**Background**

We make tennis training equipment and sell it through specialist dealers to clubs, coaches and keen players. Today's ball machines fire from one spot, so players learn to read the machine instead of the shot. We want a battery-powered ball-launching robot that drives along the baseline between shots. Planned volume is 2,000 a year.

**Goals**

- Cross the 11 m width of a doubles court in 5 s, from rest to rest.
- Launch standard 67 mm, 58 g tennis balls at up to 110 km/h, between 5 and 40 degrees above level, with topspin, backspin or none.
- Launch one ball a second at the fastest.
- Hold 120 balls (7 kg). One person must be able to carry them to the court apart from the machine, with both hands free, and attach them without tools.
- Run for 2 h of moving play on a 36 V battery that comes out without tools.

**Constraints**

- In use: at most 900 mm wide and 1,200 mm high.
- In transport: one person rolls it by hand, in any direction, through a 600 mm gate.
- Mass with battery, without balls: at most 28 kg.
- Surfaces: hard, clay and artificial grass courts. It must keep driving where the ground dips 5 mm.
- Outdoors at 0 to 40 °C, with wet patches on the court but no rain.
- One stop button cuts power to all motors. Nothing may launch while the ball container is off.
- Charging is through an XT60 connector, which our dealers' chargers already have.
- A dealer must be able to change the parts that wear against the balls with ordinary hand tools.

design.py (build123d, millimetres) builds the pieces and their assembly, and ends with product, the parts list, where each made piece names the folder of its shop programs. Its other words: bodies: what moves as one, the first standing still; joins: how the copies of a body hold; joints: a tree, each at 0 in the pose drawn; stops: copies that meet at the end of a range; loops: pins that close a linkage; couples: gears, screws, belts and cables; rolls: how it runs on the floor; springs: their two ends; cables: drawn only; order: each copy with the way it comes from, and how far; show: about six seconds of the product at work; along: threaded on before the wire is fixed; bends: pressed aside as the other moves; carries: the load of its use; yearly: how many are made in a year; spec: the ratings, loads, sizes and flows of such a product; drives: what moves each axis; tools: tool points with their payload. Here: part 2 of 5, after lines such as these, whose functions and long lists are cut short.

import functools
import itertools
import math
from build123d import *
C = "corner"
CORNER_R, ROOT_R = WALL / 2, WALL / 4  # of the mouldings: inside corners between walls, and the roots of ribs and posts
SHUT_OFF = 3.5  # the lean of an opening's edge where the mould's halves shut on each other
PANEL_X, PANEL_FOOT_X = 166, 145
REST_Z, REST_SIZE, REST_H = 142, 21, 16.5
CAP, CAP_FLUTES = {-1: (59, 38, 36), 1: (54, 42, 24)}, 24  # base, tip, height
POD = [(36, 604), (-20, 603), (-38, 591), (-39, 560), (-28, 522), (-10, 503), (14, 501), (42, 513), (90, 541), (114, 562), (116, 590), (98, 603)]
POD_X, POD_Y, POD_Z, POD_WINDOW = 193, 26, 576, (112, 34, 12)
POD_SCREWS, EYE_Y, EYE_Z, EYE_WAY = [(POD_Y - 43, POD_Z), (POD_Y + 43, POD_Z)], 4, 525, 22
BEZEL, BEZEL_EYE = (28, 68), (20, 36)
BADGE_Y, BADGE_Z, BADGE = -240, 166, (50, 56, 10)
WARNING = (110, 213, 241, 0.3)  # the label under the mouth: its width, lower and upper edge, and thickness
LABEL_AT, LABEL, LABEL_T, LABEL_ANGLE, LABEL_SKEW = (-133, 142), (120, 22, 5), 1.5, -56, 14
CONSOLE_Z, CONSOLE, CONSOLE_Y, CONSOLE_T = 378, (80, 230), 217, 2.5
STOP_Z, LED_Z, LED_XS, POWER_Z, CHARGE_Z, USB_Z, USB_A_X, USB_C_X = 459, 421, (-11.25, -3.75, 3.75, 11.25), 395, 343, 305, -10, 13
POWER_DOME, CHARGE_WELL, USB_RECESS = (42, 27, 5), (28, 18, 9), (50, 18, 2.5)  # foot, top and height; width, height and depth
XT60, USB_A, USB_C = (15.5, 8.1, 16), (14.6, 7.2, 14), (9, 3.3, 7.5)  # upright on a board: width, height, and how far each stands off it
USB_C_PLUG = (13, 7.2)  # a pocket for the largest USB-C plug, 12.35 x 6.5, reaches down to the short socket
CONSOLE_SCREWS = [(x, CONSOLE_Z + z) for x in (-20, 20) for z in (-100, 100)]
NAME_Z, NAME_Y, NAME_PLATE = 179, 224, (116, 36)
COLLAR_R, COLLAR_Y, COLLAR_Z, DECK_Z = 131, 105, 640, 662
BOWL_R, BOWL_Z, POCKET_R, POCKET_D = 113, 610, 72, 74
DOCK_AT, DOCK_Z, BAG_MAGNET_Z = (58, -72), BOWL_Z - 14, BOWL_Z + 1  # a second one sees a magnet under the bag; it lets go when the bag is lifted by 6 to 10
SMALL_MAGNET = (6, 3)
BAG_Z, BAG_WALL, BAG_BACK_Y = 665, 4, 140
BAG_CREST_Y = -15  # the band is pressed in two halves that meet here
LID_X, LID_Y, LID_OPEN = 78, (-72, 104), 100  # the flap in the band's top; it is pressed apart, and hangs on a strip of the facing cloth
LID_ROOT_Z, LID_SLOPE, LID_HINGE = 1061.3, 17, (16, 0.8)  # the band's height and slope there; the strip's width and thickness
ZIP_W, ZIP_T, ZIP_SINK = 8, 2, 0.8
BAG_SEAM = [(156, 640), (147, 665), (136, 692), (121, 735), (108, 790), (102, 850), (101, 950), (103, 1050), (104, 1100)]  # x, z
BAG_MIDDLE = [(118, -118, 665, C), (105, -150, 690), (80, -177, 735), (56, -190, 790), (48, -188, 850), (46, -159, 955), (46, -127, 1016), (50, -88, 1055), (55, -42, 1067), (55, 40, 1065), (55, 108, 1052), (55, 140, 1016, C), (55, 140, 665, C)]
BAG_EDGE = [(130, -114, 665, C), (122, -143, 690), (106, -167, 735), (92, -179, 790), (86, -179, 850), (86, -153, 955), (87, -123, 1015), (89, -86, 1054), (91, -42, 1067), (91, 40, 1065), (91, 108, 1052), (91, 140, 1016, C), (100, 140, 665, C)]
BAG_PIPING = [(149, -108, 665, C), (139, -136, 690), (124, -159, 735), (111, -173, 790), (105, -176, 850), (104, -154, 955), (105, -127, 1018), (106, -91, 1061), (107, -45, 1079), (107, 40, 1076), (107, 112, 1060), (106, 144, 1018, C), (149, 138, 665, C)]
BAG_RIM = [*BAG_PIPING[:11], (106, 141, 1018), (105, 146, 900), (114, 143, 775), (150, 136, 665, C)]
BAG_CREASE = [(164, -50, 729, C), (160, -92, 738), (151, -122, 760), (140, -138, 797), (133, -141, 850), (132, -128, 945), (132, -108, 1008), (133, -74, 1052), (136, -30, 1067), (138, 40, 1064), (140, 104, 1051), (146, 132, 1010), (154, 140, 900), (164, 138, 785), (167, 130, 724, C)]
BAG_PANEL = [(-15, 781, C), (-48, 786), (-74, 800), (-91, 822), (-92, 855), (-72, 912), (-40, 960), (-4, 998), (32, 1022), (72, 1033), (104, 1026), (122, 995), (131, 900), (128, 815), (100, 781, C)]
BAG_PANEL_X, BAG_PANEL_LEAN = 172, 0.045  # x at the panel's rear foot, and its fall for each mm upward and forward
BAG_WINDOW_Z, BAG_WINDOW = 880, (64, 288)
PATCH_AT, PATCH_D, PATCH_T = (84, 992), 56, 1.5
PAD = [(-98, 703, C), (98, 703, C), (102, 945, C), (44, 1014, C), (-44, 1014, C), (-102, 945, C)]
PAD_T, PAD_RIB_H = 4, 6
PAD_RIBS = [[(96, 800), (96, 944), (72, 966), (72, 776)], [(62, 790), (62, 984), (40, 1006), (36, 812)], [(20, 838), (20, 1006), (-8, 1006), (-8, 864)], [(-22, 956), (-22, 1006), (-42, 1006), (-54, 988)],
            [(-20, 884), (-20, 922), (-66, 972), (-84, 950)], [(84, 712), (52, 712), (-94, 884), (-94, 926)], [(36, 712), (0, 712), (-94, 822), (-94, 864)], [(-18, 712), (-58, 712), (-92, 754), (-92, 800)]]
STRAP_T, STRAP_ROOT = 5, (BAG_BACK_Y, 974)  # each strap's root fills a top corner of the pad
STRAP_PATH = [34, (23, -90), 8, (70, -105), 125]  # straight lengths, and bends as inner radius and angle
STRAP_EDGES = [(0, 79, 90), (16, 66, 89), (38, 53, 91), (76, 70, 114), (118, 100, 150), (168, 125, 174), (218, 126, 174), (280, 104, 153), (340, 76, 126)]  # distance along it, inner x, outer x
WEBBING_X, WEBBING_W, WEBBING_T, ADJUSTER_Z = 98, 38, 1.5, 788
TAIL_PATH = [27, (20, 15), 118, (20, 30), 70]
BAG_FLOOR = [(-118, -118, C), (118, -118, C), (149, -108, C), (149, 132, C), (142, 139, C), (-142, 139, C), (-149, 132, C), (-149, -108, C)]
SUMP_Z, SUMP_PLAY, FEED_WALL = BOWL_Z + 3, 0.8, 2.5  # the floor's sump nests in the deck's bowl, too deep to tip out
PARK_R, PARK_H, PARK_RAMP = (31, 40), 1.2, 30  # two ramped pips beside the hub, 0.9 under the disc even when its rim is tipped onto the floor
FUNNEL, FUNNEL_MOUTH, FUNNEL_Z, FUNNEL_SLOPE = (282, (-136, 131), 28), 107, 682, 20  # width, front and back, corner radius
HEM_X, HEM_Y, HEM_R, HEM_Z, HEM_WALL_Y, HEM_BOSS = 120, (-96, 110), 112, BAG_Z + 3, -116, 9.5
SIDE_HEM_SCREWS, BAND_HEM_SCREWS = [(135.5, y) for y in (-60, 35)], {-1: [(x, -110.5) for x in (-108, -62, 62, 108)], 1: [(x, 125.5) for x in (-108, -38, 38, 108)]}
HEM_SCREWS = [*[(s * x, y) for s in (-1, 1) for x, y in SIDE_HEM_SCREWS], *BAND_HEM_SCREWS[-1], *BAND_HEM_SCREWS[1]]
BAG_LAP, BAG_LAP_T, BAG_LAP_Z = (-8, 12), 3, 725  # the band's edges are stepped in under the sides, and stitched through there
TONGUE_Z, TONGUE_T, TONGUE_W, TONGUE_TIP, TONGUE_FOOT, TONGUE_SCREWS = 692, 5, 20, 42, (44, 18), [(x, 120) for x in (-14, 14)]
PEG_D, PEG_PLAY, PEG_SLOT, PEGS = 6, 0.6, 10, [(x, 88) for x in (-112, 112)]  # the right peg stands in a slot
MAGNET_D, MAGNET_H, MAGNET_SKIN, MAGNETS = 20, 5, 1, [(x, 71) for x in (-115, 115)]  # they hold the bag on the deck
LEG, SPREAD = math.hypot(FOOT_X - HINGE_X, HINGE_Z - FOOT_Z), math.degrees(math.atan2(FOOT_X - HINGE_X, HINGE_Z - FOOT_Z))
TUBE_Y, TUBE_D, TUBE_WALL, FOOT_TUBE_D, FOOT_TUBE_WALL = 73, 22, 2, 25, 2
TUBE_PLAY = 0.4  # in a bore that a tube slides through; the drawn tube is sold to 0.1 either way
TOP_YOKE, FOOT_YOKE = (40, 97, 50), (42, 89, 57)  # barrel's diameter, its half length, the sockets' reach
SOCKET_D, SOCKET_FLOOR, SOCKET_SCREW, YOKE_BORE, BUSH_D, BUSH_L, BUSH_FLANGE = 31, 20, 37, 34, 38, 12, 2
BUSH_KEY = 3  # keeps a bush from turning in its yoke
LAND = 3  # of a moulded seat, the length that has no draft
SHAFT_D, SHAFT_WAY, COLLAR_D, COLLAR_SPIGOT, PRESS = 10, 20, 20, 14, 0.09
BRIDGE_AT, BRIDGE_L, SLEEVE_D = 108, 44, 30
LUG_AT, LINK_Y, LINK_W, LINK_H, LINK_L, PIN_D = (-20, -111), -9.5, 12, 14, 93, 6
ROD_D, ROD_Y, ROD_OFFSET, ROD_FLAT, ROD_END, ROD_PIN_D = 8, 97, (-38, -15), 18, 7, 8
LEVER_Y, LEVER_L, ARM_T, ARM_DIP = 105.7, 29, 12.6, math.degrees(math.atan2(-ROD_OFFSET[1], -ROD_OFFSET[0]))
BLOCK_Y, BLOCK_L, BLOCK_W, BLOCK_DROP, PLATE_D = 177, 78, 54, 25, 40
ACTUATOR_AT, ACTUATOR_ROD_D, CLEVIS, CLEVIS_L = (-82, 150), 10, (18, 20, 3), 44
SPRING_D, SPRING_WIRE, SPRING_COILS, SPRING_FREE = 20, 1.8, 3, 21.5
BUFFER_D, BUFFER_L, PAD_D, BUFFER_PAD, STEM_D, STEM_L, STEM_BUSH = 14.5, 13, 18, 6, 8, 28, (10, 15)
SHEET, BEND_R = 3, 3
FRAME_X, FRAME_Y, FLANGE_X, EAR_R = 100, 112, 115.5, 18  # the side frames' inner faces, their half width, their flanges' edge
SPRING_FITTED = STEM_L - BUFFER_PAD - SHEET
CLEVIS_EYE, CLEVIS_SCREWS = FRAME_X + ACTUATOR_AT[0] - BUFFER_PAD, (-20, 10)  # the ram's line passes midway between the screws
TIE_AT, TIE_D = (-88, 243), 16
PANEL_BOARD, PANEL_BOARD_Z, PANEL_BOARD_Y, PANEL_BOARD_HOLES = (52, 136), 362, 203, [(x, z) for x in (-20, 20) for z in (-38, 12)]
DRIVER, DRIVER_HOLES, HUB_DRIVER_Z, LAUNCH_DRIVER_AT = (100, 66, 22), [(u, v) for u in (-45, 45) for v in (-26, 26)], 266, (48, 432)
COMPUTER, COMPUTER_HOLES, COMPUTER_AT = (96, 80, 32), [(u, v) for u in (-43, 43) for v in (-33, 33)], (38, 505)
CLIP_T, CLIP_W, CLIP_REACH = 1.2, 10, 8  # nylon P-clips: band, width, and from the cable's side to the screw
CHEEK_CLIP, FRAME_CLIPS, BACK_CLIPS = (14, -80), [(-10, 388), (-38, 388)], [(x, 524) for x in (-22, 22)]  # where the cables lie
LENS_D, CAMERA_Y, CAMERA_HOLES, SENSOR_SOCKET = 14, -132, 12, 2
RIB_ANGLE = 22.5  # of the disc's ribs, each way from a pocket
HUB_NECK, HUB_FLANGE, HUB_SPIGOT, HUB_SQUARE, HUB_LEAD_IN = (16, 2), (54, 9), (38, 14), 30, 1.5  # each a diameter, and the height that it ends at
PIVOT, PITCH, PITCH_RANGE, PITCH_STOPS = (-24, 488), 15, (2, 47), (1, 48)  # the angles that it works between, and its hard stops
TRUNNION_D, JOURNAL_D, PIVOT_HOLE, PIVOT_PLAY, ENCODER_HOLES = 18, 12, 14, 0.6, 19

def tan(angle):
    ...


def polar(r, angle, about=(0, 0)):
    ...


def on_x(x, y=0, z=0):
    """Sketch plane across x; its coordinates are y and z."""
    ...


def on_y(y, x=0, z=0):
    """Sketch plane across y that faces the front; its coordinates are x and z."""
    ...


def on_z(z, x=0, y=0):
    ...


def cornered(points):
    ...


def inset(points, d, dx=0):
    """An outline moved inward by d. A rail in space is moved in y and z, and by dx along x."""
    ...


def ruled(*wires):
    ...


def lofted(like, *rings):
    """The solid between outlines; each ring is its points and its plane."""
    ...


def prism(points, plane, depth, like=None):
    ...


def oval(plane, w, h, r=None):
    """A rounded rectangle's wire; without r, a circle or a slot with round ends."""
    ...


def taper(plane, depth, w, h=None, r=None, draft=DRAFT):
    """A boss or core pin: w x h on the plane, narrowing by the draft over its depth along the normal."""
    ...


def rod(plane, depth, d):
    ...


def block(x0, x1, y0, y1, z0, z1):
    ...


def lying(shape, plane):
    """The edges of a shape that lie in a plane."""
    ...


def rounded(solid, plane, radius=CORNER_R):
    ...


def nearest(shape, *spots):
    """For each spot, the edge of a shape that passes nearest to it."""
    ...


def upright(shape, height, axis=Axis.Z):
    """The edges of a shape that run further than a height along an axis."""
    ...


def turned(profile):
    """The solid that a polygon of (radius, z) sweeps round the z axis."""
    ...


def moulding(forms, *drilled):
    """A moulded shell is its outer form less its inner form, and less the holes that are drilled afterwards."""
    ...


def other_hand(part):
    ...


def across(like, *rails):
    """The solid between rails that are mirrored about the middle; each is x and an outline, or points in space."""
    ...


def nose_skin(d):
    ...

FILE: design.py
# ---- Bag
def bag_seam(hand=1, shift=0):
    """All that lies outside the seam between the band and a side."""
    return prism([(hand * (p[0] + shift), *p[1:]) for p in [(*BAG_SEAM[0], C), *BAG_SEAM[1:-1], (*BAG_SEAM[-1], C), (300, 1100, C), (300, 640, C)]], on_y(300), 600)


def hem(root, tip, plane, width):
    """A panel's foot, which thins toward its edge; the plane's first axis runs from root to tip."""
    less = abs(tip - root) * tan(0.6)
    return prism(cornered([(root, BAG_Z), (tip, BAG_Z + less), (tip, BAG_Z + BAG_WALL - less), (root, BAG_Z + BAG_WALL)]), plane, width)


def hem_holes(screws):
    return [rod(on_z(BAG_Z - 1, x, y), BAG_WALL + 2, HEM_BOSS + 0.5) for x, y in screws]


def bag_panel_x(y, z):
    return BAG_PANEL_X - BAG_PANEL_LEAN * (z - BAG_PANEL[0][1] + 100 - y)


@functools.cache
def bag_side_skin(d):
    root = [(70 - d, *p[1:]) for p in inset(BAG_RIM, d - 1.5)]
    foot = [(min(bag_panel_x(*p[:2]) - 4, rim[0] + 22), *p) for p, rim in zip(inset(BAG_PANEL, -6), BAG_CREASE)]
    panel = [(bag_panel_x(*p[:2]) - d, *p) for p in BAG_PANEL]
    rails = root, inset(BAG_RIM, d, -0.3 * d), inset(BAG_CREASE, 0.85 * d, -0.9 * d), inset(foot, 0, -d), panel
    return lofted(BAG_CREASE, *[(r, Plane.XY) for r in rails])


@functools.cache
def bag_side_forms():
    with BuildPart() as foot:
        add(hem(148, HEM_X, on_y(HEM_Y[1] - 0.5), HEM_Y[1] - HEM_Y[0] - 1))
        add(rod(on_z(BAG_Z - 1, *MAGNETS[1]), 9, MAGNET_D + 6), mode=Mode.SUBTRACT)
    with BuildPart() as inner:
        add(block(0, 250, -280, 280, 645, 1099))
        add(bag_seam(), mode=Mode.SUBTRACT)
        add(bag_side_skin(BAG_WALL + 1))
        add(foot.part, mode=Mode.SUBTRACT)
    return bag_side_skin(0), inner.part


@functools.cache
def make_right_bag_side():
    return moulding(bag_side_forms(), *hem_holes(SIDE_HEM_SCREWS))


def make_left_bag_side():
    return other_hand(make_right_bag_side())


@functools.cache
def band_skin(d):
    rails = [inset(r, d) for r in (BAG_MIDDLE, BAG_EDGE, BAG_PIPING, [(170, *p[1:]) for p in BAG_PIPING])]
    return across(BAG_MIDDLE, *rails)


@functools.cache
def band_lap():
    """Along both seams: the room of the side, which steps the band's edge in, and the room that the step takes inside."""
    with BuildPart() as outside:
        add(bag_seam())
        add(bag_side_skin(BAG_WALL + 1), mode=Mode.SUBTRACT)
        mirror(about=Plane.YZ)
    with BuildPart() as step:
        add(bag_seam(1, BAG_LAP[0]))
        add([bag_seam(1, BAG_LAP[1]), bag_side_skin(BAG_WALL + 1 + BAG_LAP_T), block(0, 300, -300, 300, 600, BAG_LAP_Z)], mode=Mode.SUBTRACT)
        mirror(about=Plane.YZ)
    return outside.part, step.part


@functools.cache
def band_forms(end):
    """The front (-1) or back (1) half of the band."""
    outside, step = band_lap()
    with BuildPart() as outer:
        add(band_skin(0))
        add(outside, mode=Mode.SUBTRACT)
        if end < 0:
            add(taper(on_y(-100, 0, BAG_WINDOW_Z), 120, BAG_WINDOW[0] - 22, BAG_WINDOW[1] - 22, draft=-1), mode=Mode.SUBTRACT)
    with BuildPart() as foot:
        add(hem(-114 if end < 0 else 137, HEM_Y[end > 0], on_x(-143), 286))
        add(rod(on_z(BAG_Z - 1), 9, 2 * HEM_R), mode=Mode.SUBTRACT)
    with BuildPart() as inner:
        add(band_skin(BAG_WALL))
        add([bag_seam(1), bag_seam(-1)])
        add(step, mode=Mode.SUBTRACT)
        add([block(-290, 290, BAG_CREST_Y, -end * 290, 600, 1150), block(-LID_X - ZIP_W, LID_X + ZIP_W, *LID_Y, 1020, 1140)])
        add(prism(cornered([(-108, 675), (-112, 664), (-112, 610), (135, 610), (135, 675)]), on_x(-280), 560))
        add(foot.part, mode=Mode.SUBTRACT)
    return outer.part, inner.part


def make_band_front():
    return moulding(band_forms(-1), *hem_holes(BAND_HEM_SCREWS[-1]))


def make_band_back():
    return moulding(band_forms(1), *hem_holes(BAND_HEM_SCREWS[1]))


@functools.cache
def bag_lid_forms():
    with BuildPart() as outer:
        add(band_skin(0))
        add(block(-LID_X, LID_X, LID_Y[0] + 0.5, LID_Y[1] - 0.5, 1030, 1100), mode=Mode.INTERSECT)
    return outer.part, band_skin(BAG_WALL)


def make_bag_lid():
    return moulding(bag_lid_forms())


def make_lid_hinge():
    return block(-LID_HINGE[0] / 2, LID_HINGE[0] / 2, -LID_X, LID_X, 0, LID_HINGE[1])


def zip_layer(half, ys, top, bottom):
    """A strip along the lid's edge, between two depths under the band's face."""
    section = lambda d: prism(inset([p[1:] for p in BAG_EDGE], d), on_x(-10), 20, BAG_MIDDLE)
    with BuildPart() as layer:
        add(block(-half, half, *ys, 1030, 1100))
        add(section(top), mode=Mode.INTERSECT)
        add(section(bottom), mode=Mode.SUBTRACT)
    return layer.part


def make_zip_tape():
    """One of a zip's two rows of teeth; its tape is sewn out of sight."""
    return zip_layer(ZIP_W / 4 - 0.02, (LID_Y[0] + LID_HINGE[0] / 2, LID_Y[1] - 0.5), ZIP_SINK, ZIP_SINK + ZIP_T)


def make_zip_slider():
    with BuildPart() as slider:
        add(zip_layer(ZIP_W / 2 - 0.5, (LID_Y[1] - 13, LID_Y[1] - 1), ZIP_SINK - 4.5, ZIP_SINK))
        add(zip_layer(ZIP_W / 2 - 1.5, (LID_Y[1] - 36, LID_Y[1] - 10), ZIP_SINK - 3.5, ZIP_SINK - 2))
    return slider.part


def bag_front(d):
    """The band's middle, d under its face, as wide as the window needs."""
    return prism(inset([p[1:] for p in BAG_MIDDLE], d), on_x(-40 - d / 4), 80 + d / 2, BAG_MIDDLE)


def window_layer(d, less, draft):
    with BuildPart() as layer:
        add(bag_front(d))
        add(taper(on_y(-90, 0, BAG_WINDOW_Z), 125, BAG_WINDOW[0] - less, BAG_WINDOW[1] - less, draft=draft), mode=Mode.INTERSECT)
    return layer.part


@functools.cache
def bag_window_forms():
    with BuildPart() as outer:
        add([window_layer(-2.5, -2, 1), window_layer(-8, 18, 1)])
    with BuildPart() as inner:
        add(prism([p[1:] for p in BAG_MIDDLE], on_x(-90), 180, BAG_MIDDLE))
        add(window_layer(-5.8, 22.5, 1))
    return outer.part, inner.part


def make_bag_window():
    return moulding(bag_window_forms())


def pad_layer(d):
    back = on_y(BAG_BACK_Y - 2)
    with BuildPart() as layer:
        add(lofted(PAD, (inset(PAD, d), back), (inset(PAD, 2 + d), on_y(BAG_BACK_Y + PAD_T))))
        for rib in PAD_RIBS:
            with BuildSketch(on_y(BAG_BACK_Y + PAD_T - 1)) as foot:
                Polygon(*rib, align=None)
                fillet(foot.vertices(), 4.5)
            extrude(amount=PAD_RIB_H + 1, dir=(0, 1, 0), taper=20)
    return layer.part


@functools.cache
def back_pad_forms():
    return pad_layer(0), block(-200, 200, 60, BAG_BACK_Y, 600, 1100)


def make_back_pad():
    return moulding(back_pad_forms())


def stations(start, heading, path, t):
    """Along a strip's path in y and z: for each straight or bend, its start, heading, length on the middle line, and turn."""
    at, out = Vector(*start), []
    for leg in path:
        length, turn = (math.radians(abs(leg[1])) * (leg[0] + t / 2), leg[1]) if isinstance(leg, tuple) else (leg, 0)
        out.append((at, heading, length, turn))
        at, heading = along(out[-1], length)
    return out


def along(station, s):
    at, heading, length, turn = station
    swept = turn * s / length
    chord = 2 * length / math.radians(turn) * math.sin(math.radians(swept / 2)) if turn else s
    return at + Vector(*polar(chord, heading + swept / 2)), heading + swept


def strip(route, t, x0, x1):
    """A strip of thickness t from x0 to x1 that follows the route."""
    def side(station, f, way):
        at, heading = along(station, f * station[2])
        return tuple(at + Vector(*polar(way * t / 2, heading + 90)))[:2]

    with BuildPart() as band:
        with BuildSketch(on_x(x0)):
            with BuildLine():
                for way, station in itertools.product((-1, 1), route):
                    ThreePointArc(*[side(station, f, way) for f in (0, 0.5, 1)]) if station[3] else Line(side(station, 0, way), side(station, 1, way))
                for station, f in ((route[0], 0), (route[-1], 1)):
                    Line(side(station, f, -1), side(station, f, 1))
            make_face()
        extrude(amount=x1 - x0, dir=(1, 0, 0))
    return band.part


def strap_route():
    return stations((STRAP_ROOT[0] + STRAP_T / 2, STRAP_ROOT[1]), 90, STRAP_PATH, STRAP_T)


@functools.cache
def strap_edges(s):
    """The inner and outer x of the shoulder strap, s along it."""
    curve = Edge.make_spline([Vector(*row) for row in STRAP_EDGES], parameters=[row[0] for row in STRAP_EDGES])
    point = curve.geom_adaptor().Value(s)
    return point.Y(), point.Z()


@functools.cache
def make_right_strap():
    route, sections = strap_route(), []
    total = sum(station[2] for station in route)
    for k in range(65):
        s = rest = (total + 4) * k / 64 - 2
        for station in route:
            if rest <= station[2] or station is route[-1]:
                break
            rest -= station[2]
        at, heading = along(station, rest)
        faces = [at + Vector(*polar(way * STRAP_T, heading + 90)) for way in (-1, 1)]
        inner, outer = strap_edges(s)
        sections.append(Wire.make_polygon([(x, p.X, p.Y) for x, p in zip((inner, outer, outer, inner), (faces[0], faces[0], faces[1], faces[1]))]))
    with BuildPart() as strap:
        add(strip(route, STRAP_T, 40, 200))
        add(Solid.make_loft(sections), mode=Mode.INTERSECT)
    return strap.part


def make_left_strap():
    return other_hand(make_right_strap())


def tail_route():
    """The webbing is sewn to the inside of the strap's end, and hangs through the adjuster."""
    last = strap_route()[-1]
    at, heading = along(last, last[2] - 22)
    return stations(tuple(at + Vector(*polar((STRAP_T + WEBBING_T) / 2, heading - 90)))[:2], heading, TAIL_PATH, WEBBING_T)


def anchor_route():
    """From the foot of the bag up to the adjuster."""
    y0, y1, r = BAG_BACK_Y + WEBBING_T / 2, tail_route()[2][0].X - WEBBING_T, 12
    slant = (y1 - y0 - 2 * (r + WEBBING_T / 2) * (1 - math.cos(math.radians(45)))) / math.sin(math.radians(45))
    return stations((y0, 670), 90, [18, (r, -45), slant, (r, 45), 30], WEBBING_T)


def make_strap_tail():
    return strip(tail_route(), WEBBING_T, -WEBBING_W / 2, WEBBING_W / 2)


def make_strap_anchor():
    return strip(anchor_route(), WEBBING_T, -WEBBING_W / 2, WEBBING_W / 2)


def make_adjuster():
    """Ladder lock for 38 mm webbing; z = 0 is the face that lies on it."""
    with BuildPart() as buckle:
        with BuildSketch():
            RectangleRounded(WEBBING_W + 8, 28, 5)
            with Locations((0, -6.5), (0, 6.5)):
                RectangleRounded(WEBBING_W, 8, 2, mode=Mode.SUBTRACT)
        extrude(amount=4)
        with Locations((WEBBING_W / 2 + 2.25, 0, -1.5), (-WEBBING_W / 2 - 2.25, 0, -1.5)):
            Box(3.5, 18, 3)
    return buckle.part


def sector(r0, r1, half, z0, z1, lean):
    """A drafted piece of a ring about +y."""
    def ring(z, less):
        arcs = [[Vector(*polar(r, 90 + way * (half - math.degrees(less / r))), z) for way in (-1, 0, 1)] for r in (r0 + less, r1 - less)]
        return Wire([Edge.make_three_point_arc(*arcs[0]), Edge.make_line(arcs[0][2], arcs[1][2]), Edge.make_three_point_arc(*arcs[1][::-1]), Edge.make_line(arcs[1][0], arcs[0][0])])
    return ruled(ring(z0, 0), ring(z1, (z1 - z0) * tan(lean)))


def sump(d):
    """The bag's sump, d inside its outer face."""
    r, z = BOWL_R - SUMP_PLAY - d, SUMP_Z + d
    return turned([(0, z), (r - 2 + 0.6 * d, z), (r, z + 2 - 0.6 * d), (r + 0.9, BAG_Z + d - 1), (0, BAG_Z + d - 1)])


@functools.cache
def bag_floor_forms():
    """A flange that the panels' hems lie on, and the sump that the feed disc turns in."""
    floor, (magnet_d, magnet_h) = SUMP_Z + FEED_WALL, SMALL_MAGNET
    pads_below = [(DOCK_AT, magnet_d + 4), ((0, -POCKET_R), 6)]  # for the magnet, and for the sprue
    with BuildPart() as outer:
        add(lofted(BAG_FLOOR, (inset(BAG_FLOOR, -2), on_z(BOWL_Z)), (BAG_FLOOR, on_z(BAG_Z))))
        add(sump(FEED_WALL), mode=Mode.SUBTRACT)
        with PolarLocations(0, 2, 90):
            add(sector(*PARK_R, RIB_ANGLE - 2.5, floor, floor + PARK_H, 90 - PARK_RAMP))
        add([taper(on_z(BOWL_Z - 1, 0, y), 7, d, draft=-1) for y, d in ((POCKET_R, POCKET_D), (0, HUB_FLANGE[0] + 4))], mode=Mode.SUBTRACT)  # outlet, and the hub's way
        add([taper(on_z(BAG_Z - 1, x, y), 4, MAGNET_D + 4) for x, y in MAGNETS])
        add([taper(on_z(DECK_Z + MAGNET_SKIN, x, y), 8, MAGNET_D + 0.2, draft=-1) for x, y in MAGNETS], mode=Mode.SUBTRACT)
        add([taper(on_z(BAG_Z - 1, x, y), HEM_Z - BAG_Z + 1, HEM_BOSS) for x, y in HEM_SCREWS])
        add([rod(on_z(BAG_Z - 1, x, y), 5, 3.3) for x, y in HEM_SCREWS], mode=Mode.SUBTRACT)
    with BuildPart() as inner:
        add(block(-250, 250, -250, 250, 560, DECK_Z))
        add([sump(0), *[taper(on_z(DECK_Z + 1, x, y), -7, PEG_D, draft=3) for x, y in PEGS], *[taper(on_z(SUMP_Z + 1, *at), BAG_MAGNET_Z - SUMP_Z - 1, d) for at, d in pads_below]], mode=Mode.SUBTRACT)
        fillet(lying(inner, on_z(DECK_Z)).filter_by(GeomType.CIRCLE).sort_by(SortBy.RADIUS)[-1], FEED_WALL / 2)
        add([rod(on_z(BAG_MAGNET_Z - 1, *DOCK_AT), magnet_h + 1, magnet_d + 0.1), *[taper(on_z(DECK_Z - 1, x, y), BAG_Z - DECK_Z + 1, 6.4) for x, y in HEM_SCREWS]])
    return outer.part, inner.part


def make_bag_floor():
    return moulding(bag_floor_forms())


def under_slope(d):
    """All that lies more than d under the funnel's slope."""
    z = lambda r: FUNNEL_Z - d + (r - FUNNEL_MOUTH) * tan(FUNNEL_SLOPE)
    return turned([(0, 600), (260, 600), (260, z(260)), (FUNNEL_MOUTH - 5, z(FUNNEL_MOUTH - 5)), (0, z(FUNNEL_MOUTH - 5))])

@functools.cache
def bag_funnel_forms():
    """It slopes from the bag's walls to the sump, its lip keeps the disc in, and its two walls clamp the hems."""
    (wide, (front, back), corner), skirt, (pad_w, pad_l), pad_y = FUNNEL, BOWL_R - 1, TONGUE_FOOT, TONGUE_SCREWS[0][1]
    with BuildPart() as outer:
        add(taper(on_z(HEM_Z - 1, 0, (front + back) / 2), 60, wide, back - front, corner, 1))
        add(under_slope(0), mode=Mode.INTERSECT)
        add(taper(on_z(TONGUE_Z, 0, pad_y), -16, pad_w, pad_l, 3, -1.5))
        add([taper(on_z(BAG_Z - 2), 40, 2 * FUNNEL_MOUTH - 0.5, draft=-1), *[taper(on_z(TONGUE_Z + 1, x, y), -13, 2.95, draft=0.6) for x, y in TONGUE_SCREWS]], mode=Mode.SUBTRACT)
        add([taper(on_z(HEM_Z + 8, x, y), 40, 4, draft=-0.7) for x, y in HEM_SCREWS], mode=Mode.SUBTRACT)  # the bosses are cored from above
    with BuildPart() as ring_wall:
        add(taper(on_z(HEM_Z), 20, 2 * skirt + 4, draft=-1))
        add([taper(on_z(HEM_Z - 1), 22, 2 * skirt, draft=1), taper(on_z(HEM_Z - 1, 0, -skirt), 22, 76, 30, 2)], mode=Mode.SUBTRACT)  # open where the outer wall comes near
    with BuildPart() as outer_wall:
        middle, long = (HEM_WALL_Y + back) / 2, back - HEM_WALL_Y
        ahead, aside = 60 * tan(0.6), 60 * tan(SHUT_OFF)  # its front is drafted; at the sides and behind, the halves shut on this form
        add(ruled(oval(on_z(HEM_Z, 0, middle + 1), wide + 4, long + 2, corner + 2), oval(on_z(HEM_Z + 60, 0, middle + 1 + (aside - ahead) / 2), wide + 4 + 2 * aside, long + 2 + ahead + aside, corner + 2 + ahead)))
        add(taper(on_z(HEM_Z - 1, 0, middle - 0.2), 62, wide - 2 * FEED_WALL, long - 2 * FEED_WALL + 0.4, corner - FEED_WALL, 0.6), mode=Mode.SUBTRACT)
    with BuildPart() as inner:
        add([under_slope(FEED_WALL), taper(on_z(TONGUE_Z - FEED_WALL, 0, pad_y + 0.5), -16, pad_w - 5, pad_l - 6, 1, -1.5)])
        add([ring_wall.part, outer_wall.part, *[taper(on_z(HEM_Z, x, y), 50, 7.5, draft=-0.7) for x, y in HEM_SCREWS], *[taper(on_z(TONGUE_Z - 12, x, y), 11, 7, draft=-1) for x, y in TONGUE_SCREWS]], mode=Mode.SUBTRACT)
        add([rod(on_z(HEM_Z - 1, x, y), 9, 2.3) for x, y in HEM_SCREWS])
    return outer.part, inner.part


def make_bag_funnel():
    return moulding(bag_funnel_forms())


def make_separator():
    """A stiff tongue over the outlet, 9.5 above a ball in its pocket. It carries the heap, and strips off a ball that rides on top;
    a ball that is caught stalls the motor at 50 N, and the motor reverses."""
    (wide, long), y, half = TONGUE_FOOT, TONGUE_SCREWS[0][1], TONGUE_W / 2
    right = [(half - 2, TONGUE_TIP), (half, y - 2 * long), (wide / 2, y - long / 2), (wide / 2, y + long / 2)]
    return flat(Plane.XY, TONGUE_T, [*right, *[(-a, b) for a, b in right[::-1]]], 6, [(x, y, 4) for x, y in TONGUE_SCREWS])


# ---- Pods, caps, panel and plates
def pod_skin(d):
    chin = [(min(172 + 0.24 * (p[1] - 506), 196) - d, *p) for p in inset(POD, 7 + 0.8 * d)]
    with BuildPart() as skin:
        add(lofted(POD, (inset(POD, d - 1), on_x(PANEL_X - 4 - d)), (inset(POD, d), on_x(PANEL_X + 1 - 0.2 * d)), (chin, Plane.XY)))
        add(block(POD_X - 5 - d, 220, -100, 200, 480, 640), mode=Mode.SUBTRACT)
        w, h, r = POD_WINDOW
        add(ruled(oval(on_x(PANEL_X - 1, POD_Y + 11, POD_Z), w + 36 - 2 * d, h + 16 - 2 * d, r + 6 - d), oval(on_x(POD_X - 1.6 * d, POD_Y, POD_Z), w + 8 - 2 * d, h + 8 - 2 * d, r + 4 - d)))
    return skin.part


@functools.cache
def pod_forms():
    with BuildPart() as outer:
        add(pod_skin(0))
        add(taper(on_x(POD_X - 2, POD_Y, POD_Z), 3, POD_WINDOW[0] + 0.4, POD_WINDOW[1] + 0.4, POD_WINDOW[2] + 0.2, -3), mode=Mode.SUBTRACT)
        add(taper(on_x(POD_X - 7, POD_Y, POD_Z), 6, 46, 18, 3, -3), mode=Mode.SUBTRACT)  # the sensor looks through here
        add([taper(on_x(PANEL_X + 2.5, y, z), 25, 8.4, draft=-1) for y, z in POD_SCREWS], mode=Mode.SUBTRACT)
        add([rod(on_x(PANEL_X - 1, y, z), 5, 4.5) for y, z in POD_SCREWS], mode=Mode.SUBTRACT)
        add(taper(on_x(PANEL_X + 5, EYE_Y, EYE_Z), 14, LENS_D, draft=-42), mode=Mode.SUBTRACT)  # funnel of the eye
        add(rod(on_x(PANEL_X - 1, EYE_Y, EYE_Z), 7, LENS_D - 2), mode=Mode.SUBTRACT)
    with BuildPart() as inner:
        add(pod_skin(2.5))
        add([taper(on_x(PANEL_X - 1, y, z), 26, 12.6, draft=-1) for y, z in POD_SCREWS], mode=Mode.SUBTRACT)
        add([taper(on_x(PANEL_X - 1, EYE_Y, EYE_Z), 8, LENS_D + 2.5, draft=-1), taper(on_x(PANEL_X + 3, EYE_Y, EYE_Z), 14, LENS_D + 3, draft=-42)], mode=Mode.SUBTRACT)
        add([taper(on_x(POD_X - 12, POD_Y + y, POD_Z), 10, 5.5, draft=-1) for y in (-29, 29)], mode=Mode.SUBTRACT)
        fillet(lying(inner, on_x(POD_X - 4)), 1.2)
        fillet(nearest(inner, (PANEL_X + 6, POD_Y, EYE_Z - 10), (PANEL_X + 9, EYE_Y - 13, EYE_Z + 6)), 1.2)
        fillet(nearest(inner, (POD_X - 7, POD_Y + 57, POD_Z + 21)), ROOT_R)
        add([rod(on_x(POD_X - 13, POD_Y + y, POD_Z), 8, 1.8) for y in (-29, 29)])
        add(block(100, PANEL_X, -150, 250, 400, 700))
    return outer.part, inner.part


@functools.cache
def make_right_pod():
    return moulding(pod_forms())


def make_left_pod():
    return other_hand(make_right_pod())


@functools.cache
def cap_forms(end):
    """A hinge cap, which is a lamp's hood; the front one is fluted, and open at its tip."""
    base, tip, height = CAP[end]
    slope = (base - tip) / 2 / height
    radius = lambda z: base / 2 - slope * z
    with BuildPart() as outer:
        add(turned([(0, -2), (radius(-2), -2), (radius(height - 1), height - 1), (tip / 2 - 1, height), (0, height)]))
        if end < 0:
            flute = Solid.make_cone(3.4, 2.2, height + 8, Plane((radius(-3) + 2.3, 0, -3), (0, 1, 0), (-slope - 0.025, 0, 1)))
            with PolarLocations(0, CAP_FLUTES, 180 / CAP_FLUTES):
                add(flute, mode=Mode.SUBTRACT)
            add(turned([(0, height - 15), (7, height - 15), (7, height - 11), (11.5, height - 9), (13, height + 1), (0, height + 1)]), mode=Mode.SUBTRACT)
    with BuildPart() as inner:
        add(turned([(0, -1), (radius(-1) - 3.2, -1), (radius(height - 2.5) - 3.2, height - 2.5), (0, height - 2.5)]))
        if end < 0:
            add(turned([(0, height - 13), (13, height - 13), (15.4, height), (0, height)]), mode=Mode.SUBTRACT)
        fillet(lying(inner, on_z(height - 2.5)), ROOT_R if end < 0 else CORNER_R)
        add(block(-90, 90, -90, 90, -60, 0))
    return outer.part, inner.part


def make_front_cap():
    return moulding(cap_forms(-1))


def make_rear_cap():
    return moulding(cap_forms(1))


@functools.cache
def console_forms():
    """The control panel: its x is the robot's -x, its y is up from its middle, and z = 0 its back."""
    on = lambda z, x, height: on_z(z, -x, height - CONSOLE_Z)
    board, (foot, top, high) = PANEL_BOARD_Y - CONSOLE_Y, POWER_DOME
    hollows = [(0, CHARGE_Z, *CHARGE_WELL[:2], 1, CONSOLE_T - CHARGE_WELL[2]), (0, USB_Z, *USB_RECESS[:2], USB_RECESS[1] / 2 - 0.5, CONSOLE_T - USB_RECESS[2]), (USB_C_X, USB_Z, *USB_C_PLUG, 2, board + USB_C[2])]
    windows = [(x, z, w + 0.4, h + 0.4, r) for x, z, (w, h, _), r in ((0, CHARGE_Z, XT60, 0.8), (USB_A_X, USB_Z, USB_A, 0.6), (USB_C_X, USB_Z, USB_C, 1.5))]
    with BuildPart() as outer:
        add(taper(on_z(board - 3), 3 - board + CONSOLE_T, CONSOLE[0] + 0.9, CONSOLE[1] + 0.9))
        add(Solid.make_cone(foot / 2, top / 2, high, on(CONSOLE_T, 0, POWER_Z)))
        add([taper(on(floor, x, z), 12, w, h, r, -1.5) for x, z, w, h, r, floor in hollows], mode=Mode.SUBTRACT)
        add([rod(on(-1, x, z), 10, d) for x, z, d in [(0, STOP_Z, 16.2), (0, POWER_Z, 19.2), (0, USB_Z - 14, 1.5), *[(x, LED_Z, 3.2) for x in LED_XS], *[(x, z, 3.3) for x, z in CONSOLE_SCREWS]]], mode=Mode.SUBTRACT)
        add([taper(on(board + 4, x, z), 16, w, h, r, -0.6) for x, z, w, h, r in windows], mode=Mode.SUBTRACT)
        add([taper(on(-0.5, 30, z), 5, 2.4, 11, 1, -1) for z in (CHARGE_Z, USB_Z + 3)], mode=Mode.SUBTRACT)
    with BuildPart() as inner:
        add([block(-150, 150, -200, 200, -80, 0), Solid.make_cone(foot / 2 - 1, top / 2 - 1, high, on(0, 0, POWER_Z))])
        add([taper(on(floor - 2, x, z), 12, w + 4, h + 4, r + 2, -1.5) for x, z, w, h, r, floor in hollows], mode=Mode.SUBTRACT)
        posts = [on(board, x, PANEL_BOARD_Z + z) for x, z in PANEL_BOARD_HOLES]
        add([taper(post, 1 - board, 5, draft=-1) for post in posts], mode=Mode.SUBTRACT)  # for the panel board
        add([rod(post.offset(-1), 8.5, 1.8) for post in posts])
    return outer.part, inner.part


def make_control_panel():
    return moulding(console_forms())


@functools.cache
def rest_forms():
    with BuildPart() as outer:
        add(taper(on_z(-1), REST_H + 1, REST_SIZE, REST_SIZE, 3))
        add([taper(on_z(5), REST_H, 8.4, draft=-1), rod(on_z(-2), 8, 4.5)], mode=Mode.SUBTRACT)
    with BuildPart() as inner:
        add(block(-80, 80, -80, 80, -60, 0))
        with GridLocations(REST_SIZE - 8.5, REST_SIZE - 8.5, 2, 2):
            add(taper(Plane.XY, REST_H - 3, 4.2, draft=1))
    return outer.part, inner.part


def make_leg_rest():
    return moulding(rest_forms())


def plate(t, w, h, r=None):
    with BuildPart() as flat:
        add(taper(Plane.XY, t, w, h, r, draft=0))
    return flat.part


def make_nose_badge():
    return plate(3, *BADGE)


def make_warning_label():
    """A printed film on the nose's slope: press the stop button before you reach into the mouth."""
    wide, low, high, t = WARNING
    with BuildPart() as film:
        add(nose_skin(-t))
        add(block(-wide / 2, wide / 2, -260, -180, low, high), mode=Mode.INTERSECT)
        add(nose_skin(0), mode=Mode.SUBTRACT)
    return film.part


def make_name_plate():
    return plate(3, *NAME_PLATE)


def make_side_plate():
    long, high, r = LABEL
    return flat(Plane.XY, LABEL_T, [(a * long / 2 + b * LABEL_SKEW / 2, b * high / 2) for a, b in ((-1, -1), (1, -1), (1, 1), (-1, 1))], r)


def make_pod_window():
    return plate(2, *POD_WINDOW)


def make_lens_bezel():
    with BuildPart() as bezel:
        add(plate(2, *BEZEL))
        add(taper(on_z(0, 0, (BEZEL[1] - BEZEL_EYE[1] - BEZEL[0] + BEZEL_EYE[0]) / 2), 2, *BEZEL_EYE, draft=0), mode=Mode.SUBTRACT)
    return bezel.part


def make_bag_patch():
    return plate(PATCH_T, PATCH_D, PATCH_D)


# ---- Legs. A leg's own z runs up along it from the hinge, and its x points outward.
def tube_screw_holes(zs, ys=(-TUBE_Y, TUBE_Y), d=3.8):
    return [rod(on_x(-SOCKET_D, y, z), SOCKET_D - 7, d) for y in ys for z in zs]


@functools.cache
def yoke_blank(sizes):
    """A barrel along y with two sockets along -z, as it leaves the mould."""
    d, half, reach = sizes
    with BuildPart() as yoke:
        add(rod(on_y(half), 2 * half, d))
        chamfer(yoke.edges().filter_by(GeomType.CIRCLE), 1)
        for y in (-TUBE_Y, TUBE_Y):
            with Locations((0, y, 0)):
                add(turned([(0, 0), (SOCKET_D / 2 + 0.3, 0), (SOCKET_D / 2 - 0.4, 4 - reach), (SOCKET_D / 2 - 2, -reach), (0, -reach)]))
                add(socket_core(reach), mode=Mode.SUBTRACT)
        add([yoke_core(half, way) for way in (-1, 1)], mode=Mode.SUBTRACT)
    return yoke.part


def socket_core(reach):
    return turned([(0, -8), (TUBE_D / 2 - 1, -8), (TUBE_D / 2 - 0.8, -SOCKET_FLOOR), (TUBE_D / 2 + 0.1, -SOCKET_FLOOR), (TUBE_D / 2 + 0.45, 0.6 - reach), (TUBE_D / 2 + 1, -reach), (0, -reach)])


def yoke_core(half, way):
    profile = [(0, 0), (YOKE_BORE / 2 - 0.9, 0), (YOKE_BORE / 2, half - LAND), (YOKE_BORE / 2, half - 0.5), (YOKE_BORE / 2 + 0.5, half), (0, half)]
    keyway = block(0, YOKE_BORE / 2 + 0.9, -BUSH_KEY / 2 - 0.15, BUSH_KEY / 2 + 0.15, half - LAND, half)
    return (turned(profile) + keyway).rotate(Axis.X, -90 * way)


def yoke(sizes):
    with BuildPart() as part:
        add(yoke_blank(sizes))
        add(tube_screw_holes([-SOCKET_SCREW]), mode=Mode.SUBTRACT)
    return part.part


def make_top_yoke():
    return yoke(TOP_YOKE)


def make_foot_yoke():
    return yoke(FOOT_YOKE)


@functools.cache
def bush_forms(bore):
    """A flanged bush for a yoke's end; z = 0 is the flange's outer face."""
    seat, top = YOKE_BORE / 2 - 0.15, BUSH_FLANGE + BUSH_L - 1
    with BuildPart() as outer:
        add(turned([(bore / 2, -1), (BUSH_D / 2, -1), (BUSH_D / 2 - 0.15, BUSH_FLANGE), (seat, BUSH_FLANGE), (seat, BUSH_FLANGE + LAND - 0.4), (seat - 0.15, top - 1), (seat - 0.7, top), (bore / 2 + 0.6, top), (bore / 2 + 0.16, top - 0.5), (bore / 2, LAND - 0.5)]))
        fillet(lying(outer, on_z(BUSH_FLANGE)).filter_by(GeomType.CIRCLE).sort_by(SortBy.RADIUS)[0], 0.5)  # it lies in the chamfer of the yoke's mouth
        add(block(seat - 0.5, seat + 0.85, -BUSH_KEY / 2, BUSH_KEY / 2, BUSH_FLANGE, BUSH_FLANGE + LAND - 0.4))
        if bore < 20:
            pocket = sector(bore / 2 + 2.3, seat - 2.3, 37, 0, top - BUSH_FLANGE + 1, 1).mirror(Plane.XY.offset((top + 1) / 2))
            with PolarLocations(0, 4):
                add(rounded(pocket.fillet(CORNER_R, upright(pocket, 5)), on_z(BUSH_FLANGE), 1.2), mode=Mode.SUBTRACT)
    return outer.part, block(-80, 80, -80, 80, -60, 0)


def make_hinge_bush():
    return moulding(bush_forms(SHAFT_D + 0.2))


def make_foot_bush():
    return moulding(bush_forms(FOOT_TUBE_D + TUBE_PLAY))


def tube(d, wall, plane, length):
    with BuildPart() as stock:
        with BuildSketch(plane):
            Circle(d / 2)
            Circle(d / 2 - wall, mode=Mode.SUBTRACT)
        extrude(amount=length)
    return stock.part


TUBE_SCREWS = (-SOCKET_SCREW, -BRIDGE_AT, SOCKET_SCREW - LEG)


def make_leg_tube():
    with BuildPart() as leg:
        add(tube(TUBE_D, TUBE_WALL, on_z(SOCKET_FLOOR - LEG), LEG - 2 * SOCKET_FLOOR))
        add(tube_screw_holes(TUBE_SCREWS, [0], 2.8), mode=Mode.SUBTRACT)
    return leg.part


STEM_WAY = 10.5  # for the castor's M10 stem
FOOT_PIN_D, FOOT_PINS = 3, (LEVER_Y, -FOOT_YOKE[1] - BUSH_FLANGE - 2.1)  # the lever's pin and the pin that keeps the tube in its yoke


def make_foot_tube():
    with BuildPart() as foot:
        add(tube(FOOT_TUBE_D, FOOT_TUBE_WALL, on_y(BLOCK_Y + BLOCK_L / 2), 2 * BLOCK_Y + BLOCK_L))
        add([rod(on_z(0, 0, y), -20, STEM_WAY) for y in (-BLOCK_Y, BLOCK_Y)], mode=Mode.SUBTRACT)  # the castors' stems key the blocks here
        add([rod(on_z(-20, 0, y), 40, FOOT_PIN_D) for y in FOOT_PINS], mode=Mode.SUBTRACT)
    return foot.part


def sleeve_core(y, way):
    r = (TUBE_D + TUBE_PLAY) / 2
    return turned([(0, 0), (r, 0), (r + 0.22, way * (BRIDGE_L / 2 - 0.5)), (r + 0.7, way * BRIDGE_L / 2), (0, way * BRIDGE_L / 2)]).moved(Location((0, y, 0)))


@functools.cache
def bridge_blank():
    """About its own middle."""
    lug_x, lug_z = LUG_AT[0], LUG_AT[1] + BRIDGE_AT
    with BuildPart() as bridge:
        add([rod(on_z(-BRIDGE_L / 2, 0, y), BRIDGE_L, SLEEVE_D) for y in (-TUBE_Y, TUBE_Y)])
        chamfer(bridge.edges().filter_by(GeomType.CIRCLE), 0.8)
        add([taper(on_x(0), way * 9, 2 * TUBE_Y, BRIDGE_L - 4, 2, 1) for way in (-1, 1)])
        bays = [(-38.5, 39), (-8.5, 14), (8.5, 14), (38.5, 39)]  # middles and widths of the pockets between the ribs
        add([rounded(taper(on_x(1.5, y), 9, w, BRIDGE_L - 10, 2, -1), on_x(1.5)) for y, w in bays], mode=Mode.SUBTRACT)
        add(rounded(taper(on_x(-1.5), -9, 116, BRIDGE_L - 10, 2, -1), on_x(-1.5)), mode=Mode.SUBTRACT)
        ear = [(-1, lug_z - 14), (-1, lug_z + 17), *[polar(7, a, (lug_x, lug_z)) for a in range(115, 246, 26)]]
        for way in (-1, 1):
            with BuildPart() as cheek:
                add(prism([(*p, C) if i in (0, 1, 2, len(ear) - 1) else p for i, p in enumerate(ear)], on_y(20), 60))
                add(taper(on_x(0, LINK_Y + way * (LINK_W / 2 + 1.8)), -30, 3.3, 60, 1, 0.55), mode=Mode.INTERSECT)
        add([sleeve_core(y, way) for y in (-TUBE_Y, TUBE_Y) for way in (-1, 1)], mode=Mode.SUBTRACT)
    return bridge.part


def make_bridge():
    with BuildPart() as bridge:
        add(bridge_blank())
        add([*tube_screw_holes([0]), rod(on_y(10, LUG_AT[0], LUG_AT[1] + BRIDGE_AT), 40, PIN_D + 0.1)], mode=Mode.SUBTRACT)
    return bridge.part


def link_core():
    return taper(on_x(-LINK_L - 10), 18, ACTUATOR_ROD_D + 0.4, draft=0.5)


@functools.cache
def link_blank():
    """From its eye at the origin along -x to the socket of the actuator's rod."""
    with BuildPart() as link:
        with BuildSketch(Plane.XZ) as side:
            with Locations((-(LINK_L - 12) / 2, 0)):
                SlotCenterToCenter(LINK_L - 12, LINK_H - 1)
            Circle((PIN_D + 0.2) / 2, mode=Mode.SUBTRACT)
        extrude(amount=LINK_W / 2, both=True, taper=1)
        add([rod(on_x(-LINK_L - 10), 19, 15.5), taper(on_x(9 - LINK_L), 3, 15.5, draft=45)])
        cells = [[(x - 7, -4.2 * way), (x + 7, -4.2 * way), (x + 0.6, 4.2 * way), (x - 0.6, 4.2 * way)] for x, way in ((-11 - 10.2 * k, (-1) ** k) for k in range(7))]
        for corners in map(cornered, [*cells, [(-82, 4.2), (-75.5, 4.2), (-81, -3), (-82, -3)], [(-8, 4.2), (-3.6, 4.2), (-5.4, 1.2), (-5.9, 1.2)]]):  # the lattice
            add(lofted(corners, (inset(corners, -0.14), on_y(8)), (corners, on_y(0)), (inset(corners, -0.14), on_y(-8))), mode=Mode.SUBTRACT)
        add(link_core(), mode=Mode.SUBTRACT)
    return link.part


def make_link():
    with BuildPart() as link:
        add(link_blank())
        add(rod(on_z(-10, -LINK_L), 20, 4), mode=Mode.SUBTRACT)
    return link.part


@functools.cache
def lever_blank():
    """A ring on the foot tube (along y) with the arm that the levelling rod pulls, along -x."""
    arm, outer, bore = math.hypot(*ROD_OFFSET), FOOT_YOKE[0] / 2, (FOOT_TUBE_D + TUBE_PLAY) / 2
    with BuildPart() as half:
        add(taper(Plane.XY, LEVER_L / 2, 2 * outer, draft=0.7))
        with BuildSketch():
            with Locations((-arm, 0)):
                Circle(8)
            Polygon((-arm, -8), (-14, -13), (-14, 13), (-arm, 8), align=None)
        extrude(amount=ARM_T / 2, taper=1)
        add(taper(Plane.XY, LEVER_L / 2, 2 * bore, draft=-0.8), mode=Mode.SUBTRACT)
        with Locations(*[Rot(0, 0, a - ARM_DIP) for a in (-45.5, 45.5, -134.5, 134.5)]):
            add(sector(bore + 2.3, outer - 2.3, 40.5, 0, LEVER_L / 2 - 1, 1).mirror(Plane.XY.offset(LEVER_L / 4 + 0.25)), mode=Mode.SUBTRACT)
        pocket = [(*polar(6.8, -62, (-arm, 0)), C), (*polar(outer + 0.2, 206), C), (-outer - 0.2, 0), (*polar(outer + 0.2, 154), C), (*polar(6.8, 62, (-arm, 0)), C), (6.8 - arm, 0)]
        add(lofted(pocket, (pocket, on_z(1.5)), (inset(pocket, -0.12), on_z(ARM_T / 2 + 0.5))), mode=Mode.SUBTRACT)
        add(rod(on_z(0, -arm), 8, ROD_PIN_D), mode=Mode.SUBTRACT)
        mirror(about=Plane.XY)
    with BuildPart() as lever:
        add(half.part, rotation=(90, 0, 0))
    return lever.part


def make_lever():
    with BuildPart() as lever:
        add(lever_blank())
        add(rod(on_z(-30), 60, FOOT_PIN_D).rotate(Axis.Y, ARM_DIP), mode=Mode.SUBTRACT)
    return lever.part


def make_levelling_rod():
    """Along z from its upper eye, both ends hammered flat across y."""
    wide, thick, ease = 1.96 * ROD_D, 0.4 * ROD_D, 1.2 * ROD_D
    with BuildPart() as bar:
        for end, way in ((ROD_END, -1), (-LEG - ROD_END, 1)):
            flat = [oval(on_z(end + way * s), wide, thick, thick / 2 - 0.01) for s in (0, ROD_FLAT)]
            add([ruled(*flat), ruled(flat[1], oval(on_z(end + way * (ROD_FLAT + ease)), ROD_D, ROD_D, ROD_D / 2 - 0.01))])
        add(rod(on_z(ROD_END - ROD_FLAT - ease), -(LEG + 2 * (ROD_END - ROD_FLAT - ease)), ROD_D))
        add([rod(on_y(5, 0, z), 10, PIN_D + 0.1) for z in (0, -LEG)], mode=Mode.SUBTRACT)
    return bar.part


ROD_SHOULDER = FRAME_Y - ROD_Y - 0.2 * ROD_D - 0.1
ROD_GROOVE = ROD_SHOULDER + 0.4 * ROD_D + 0.3
CLIP_SEAT, CLIP_GROOVE = 5, 0.8  # DIN 6799 size 5
ROD_PIN = [(0, 2.5), (5.5, 2.5), (6, 2), (6, 0), (ROD_PIN_D / 2 - 0.06, 0), (ROD_PIN_D / 2 - 0.06, 0.44 - ROD_SHOULDER), (3.5, -ROD_SHOULDER), (PIN_D / 2, -ROD_SHOULDER),
           (PIN_D / 2, -ROD_GROOVE - 1.9), (2.6, -ROD_GROOVE - 2.3), (0, -ROD_GROOVE - 2.3)]
STUD_D, STUD_SPIGOT, STUD_TAP = 14, 10, 7.7
STUD = [(0, -0.3), (STUD_SPIGOT / 2 - 0.45, -0.3), (STUD_SPIGOT / 2 - 0.05, -0.7), (STUD_SPIGOT / 2 - 0.05, -SHEET), (STUD_D / 2, -SHEET), (STUD_D / 2, 0.5 - ROD_SHOULDER), (STUD_D / 2 - 0.5, -ROD_SHOULDER), *ROD_PIN[-4:]]
COLLAR_L = FRAME_Y - SHEET - TOP_YOKE[1] - BUSH_FLANGE - 0.3
COLLAR = [(SHAFT_D / 2 + 0.55, -COLLAR_L), (COLLAR_D / 2 - 0.5, -COLLAR_L), (COLLAR_D / 2, 0.5 - COLLAR_L), (COLLAR_D / 2, 0), ((COLLAR_SPIGOT + PRESS) / 2, 0), ((COLLAR_SPIGOT + PRESS) / 2, SHEET - 0.4),
          (COLLAR_SPIGOT / 2 - 0.4, SHEET), (SHAFT_D / 2 + 0.55, SHEET), (SHAFT_D / 2 + 0.05, SHEET - 0.5), (SHAFT_D / 2 + 0.05, 0.5 - COLLAR_L)]
TAP_DEPTH = 14


def turning(profile):
    with BuildPart() as part:
        with BuildSketch(Plane.XZ):
            Polygon(*profile, align=None)
        revolve(axis=Axis.Z)
    return part.part


def tapped_end(z, way, depth=TAP_DEPTH, beyond=4):
    """An M6 hole in the end at z, with the tap drill's hole beyond the thread."""
    return turned([(0, z), (3, z), (3, z + way * depth), (2.5, z + way * depth), (2.5, z + way * (depth + beyond)), (0, z + way * (depth + beyond + 1.5))])


def tapped_bar(d, half):
    with BuildPart() as bar:
        Cylinder(d / 2, 2 * half)
        chamfer(bar.edges().filter_by(GeomType.CIRCLE), 0.5)
        add([tapped_end(way * half, -way) for way in (-1, 1)], mode=Mode.SUBTRACT)
    return bar.part


def clipped(profile):
    with BuildPart() as pin:
        add(turning(profile))
        add(ring(CLIP_SEAT, ROD_PIN_D, -ROD_GROOVE - CLIP_GROOVE, -ROD_GROOVE), mode=Mode.SUBTRACT)
    return pin.part


def make_rod_pin():
    return clipped(ROD_PIN)


def make_rod_stud():
    """The levelling rod's upper pivot, screwed to the frame's flange, whose outer face is z = 0."""
    with BuildPart() as pivot:
        add(clipped(STUD))
        add(tapped_end(STUD[0][1], -1, STUD_TAP, 1.6), mode=Mode.SUBTRACT)
    return pivot.part


def make_hinge_collar():
    return turning(COLLAR)


def make_hinge_shaft():
    return tapped_bar(SHAFT_D, FRAME_Y)


def make_tie_bar():
    return tapped_bar(TIE_D, FRAME_X)


def block_skin(d):
    half, low = BLOCK_W / 2 - d, -BLOCK_DROP - 1 - d
    with BuildPart() as skin:
        with BuildSketch(on_y(BLOCK_L)):
            with BuildLine():
                Polyline((0.8 - half, 1), (-half, low), (half, low), (half - 0.8, 1))
                ThreePointArc((half - 0.8, 1), (0, BLOCK_DROP - d), (0.8 - half, 1))
            make_face()
        extrude(amount=2 * BLOCK_L, dir=(0, -1, 0))
    return skin.part


def stem_core():
    return taper(on_z(-BLOCK_DROP - 1), 2 * BLOCK_DROP - 2.5, 8, draft=1)


def block_core(way):
    return taper(on_y(0), -way * (BLOCK_L / 2 + 1), FOOT_TUBE_D - 3.4, draft=-1.5)


@functools.cache
def foot_block_forms():
    """About the foot tube's axis (y): a hood with three walls, and two windows in its top."""
    with BuildPart() as outer:
        add(block_skin(0))
        add(block(-40, 40, -BLOCK_L / 2, BLOCK_L / 2, -BLOCK_DROP - 1, 40), mode=Mode.INTERSECT)
        fillet([e for way in (0, -1) for e in outer.faces().sort_by(Axis.Y)[way].edges() if e.center().Z > -BLOCK_DROP], 1.5)
        add([taper(on_z(9, 0, way * 17), 20, 64, 15, 2, -3) for way in (-1, 1)], mode=Mode.SUBTRACT)
    with BuildPart() as inner:
        add([taper(on_z(-BLOCK_DROP - 1, 0, way * 19.5), 52, 60, 33, 2) for way in (-1, 1)])
        add(block_skin(3), mode=Mode.INTERSECT)
        add(taper(on_z(-BLOCK_DROP - 2), 54, 16, draft=-1), mode=Mode.SUBTRACT)  # boss for the castor's stem
        add([block(-90, 90, -90, 90, -80, -BLOCK_DROP), stem_core()])
    return outer.part, inner.part


@functools.cache
def foot_block_blank():
    return moulding(foot_block_forms(), block_core(-1), block_core(1))


def make_foot_block():
    with BuildPart() as hood:
        add(foot_block_blank())
        add(rod(on_y(BLOCK_L), 2 * BLOCK_L, FOOT_TUBE_D + TUBE_PLAY), mode=Mode.SUBTRACT)
        add(rod(on_z(-BLOCK_DROP - 1), 20, 10), mode=Mode.SUBTRACT)  # M10 for the castor's stem
        add(rod(on_x(0), BLOCK_W, 4), mode=Mode.SUBTRACT)  # M4 for the set screw
    return hood.part


@functools.cache
def end_plate_forms():
    plug = (FOOT_TUBE_D - TUBE_PLAY) / 2 - FOOT_TUBE_WALL
    with BuildPart() as outer:
        add(turned([(0, -1), (PLATE_D / 2, -1), (PLATE_D / 2, 2), (plug, 2), (plug, 2 + LAND - 0.1), (plug - 0.1, 9), (plug - 0.7, 10), (plug - 1.7, 10), (plug - 1.9, 2), (0, 2)]))
        fillet(lying(outer, on_z(2)).filter_by(GeomType.CIRCLE).sort_by(SortBy.RADIUS)[0], 1)  # the tube's end seats in the outer corner
    return outer.part, block(-80, 80, -80, 80, -60, 0)


def make_end_plate():
    return moulding(end_plate_forms())


def make_clevis():
    """A length of channel along x, its back on z = 0 and its eye over the origin."""
    (wide, deep, wall), middle = CLEVIS, sum(CLEVIS_SCREWS) / 2
    with BuildPart() as clevis:
        add(block(middle - CLEVIS_L / 2, middle + CLEVIS_L / 2, -wide / 2, wide / 2, 0, deep))
        add(block(-CLEVIS_L, CLEVIS_L, wall - wide / 2, wide / 2 - wall, wall, deep), mode=Mode.SUBTRACT)
        add([rod(on_y(wide, 0, CLEVIS_EYE), 2 * wide, PIN_D + 0.1), *[rod(on_z(0, x), wall, 5.5) for x in CLEVIS_SCREWS]], mode=Mode.SUBTRACT)
    return clevis.part


def make_leg_spring():
    return ring(SPRING_D - 2 * SPRING_WIRE, SPRING_D, 0, SPRING_FITTED)


def make_leg_buffer():
    """It grips its stem inside the spring, with its foot on the washer, and ends the soft travel."""
    bore = STEM_D / 2 - 0.2
    return turning([(bore, 0), (BUFFER_D / 2 + 0.2, 0), (BUFFER_D / 2 - 0.2, BUFFER_L), (bore, BUFFER_L)])


def make_buffer_pad():
    return ring(STEM_D, PAD_D, 0, BUFFER_PAD)


# ---- Frame
def bend(plane, x, y, length, sx, sy):
    """The quarter ring of a bend in the plane, round the point x, y, in the quadrant sx, sy."""
    with BuildPart() as corner:
        with BuildSketch(plane):
            with Locations((x, y)):
                Circle(BEND_R + SHEET)
                Circle(BEND_R, mode=Mode.SUBTRACT)
            with Locations((x + 10 * sx, y + 10 * sy)):
                Rectangle(20, 20, mode=Mode.INTERSECT)
        extrude(amount=length)
    return corner.part


def flat(plane, t, corners, radius=0, holes=(), windows=()):
    """A flat face of a sheet piece. Holes are x, y, d; windows x, y, w, h, r."""
    with BuildPart() as face:
        with BuildSketch(plane) as sketch:
            Polygon(*corners, align=None)
            if radius:
                fillet(sketch.vertices(), radius)
            for x, y, d in holes:
                with Locations((x, y)):
                    Circle(d / 2, mode=Mode.SUBTRACT)
            for x, y, w, h, r in windows:
                with Locations((x, y)):
                    RectangleRounded(w, h, r, mode=Mode.SUBTRACT)
        extrude(sketch.sketch, amount=t, dir=plane.z_dir)
    return face.part


def around(centre, spots):
    return [(centre[0] + u, centre[1] + v) for u, v in spots]


FRAME_TOP, FLANGE_Z, TAB_Y = BOWL_Z - 3, (128, 586), 70
WEB_Y, TURN = FRAME_Y - SHEET - BEND_R, SHEET + BEND_R


def clip_screw(d):
    """From the cable's axis to the screw of a P-clip."""
    return d / 2 + CLIP_REACH


def frame_nuts(hand):
    """The M4 press nuts of a side frame's web: y, z, and the side (1 outer, -1 inner) that they stand on."""
    unit = around(COMPUTER_AT, COMPUTER_HOLES) if hand > 0 else [*around(LAUNCH_DRIVER_AT, DRIVER_HOLES), *around(PIVOT, [(0, -ENCODER_HOLES), (0, ENCODER_HOLES)])]
    return [*[(y, z, -1) for y, z in [*POD_SCREWS, (-TUBE_Y, REST_Z), (TUBE_Y, REST_Z), *unit]], *[(y - clip_screw(5), z, 1) for y, z in FRAME_CLIPS if hand < 0]]
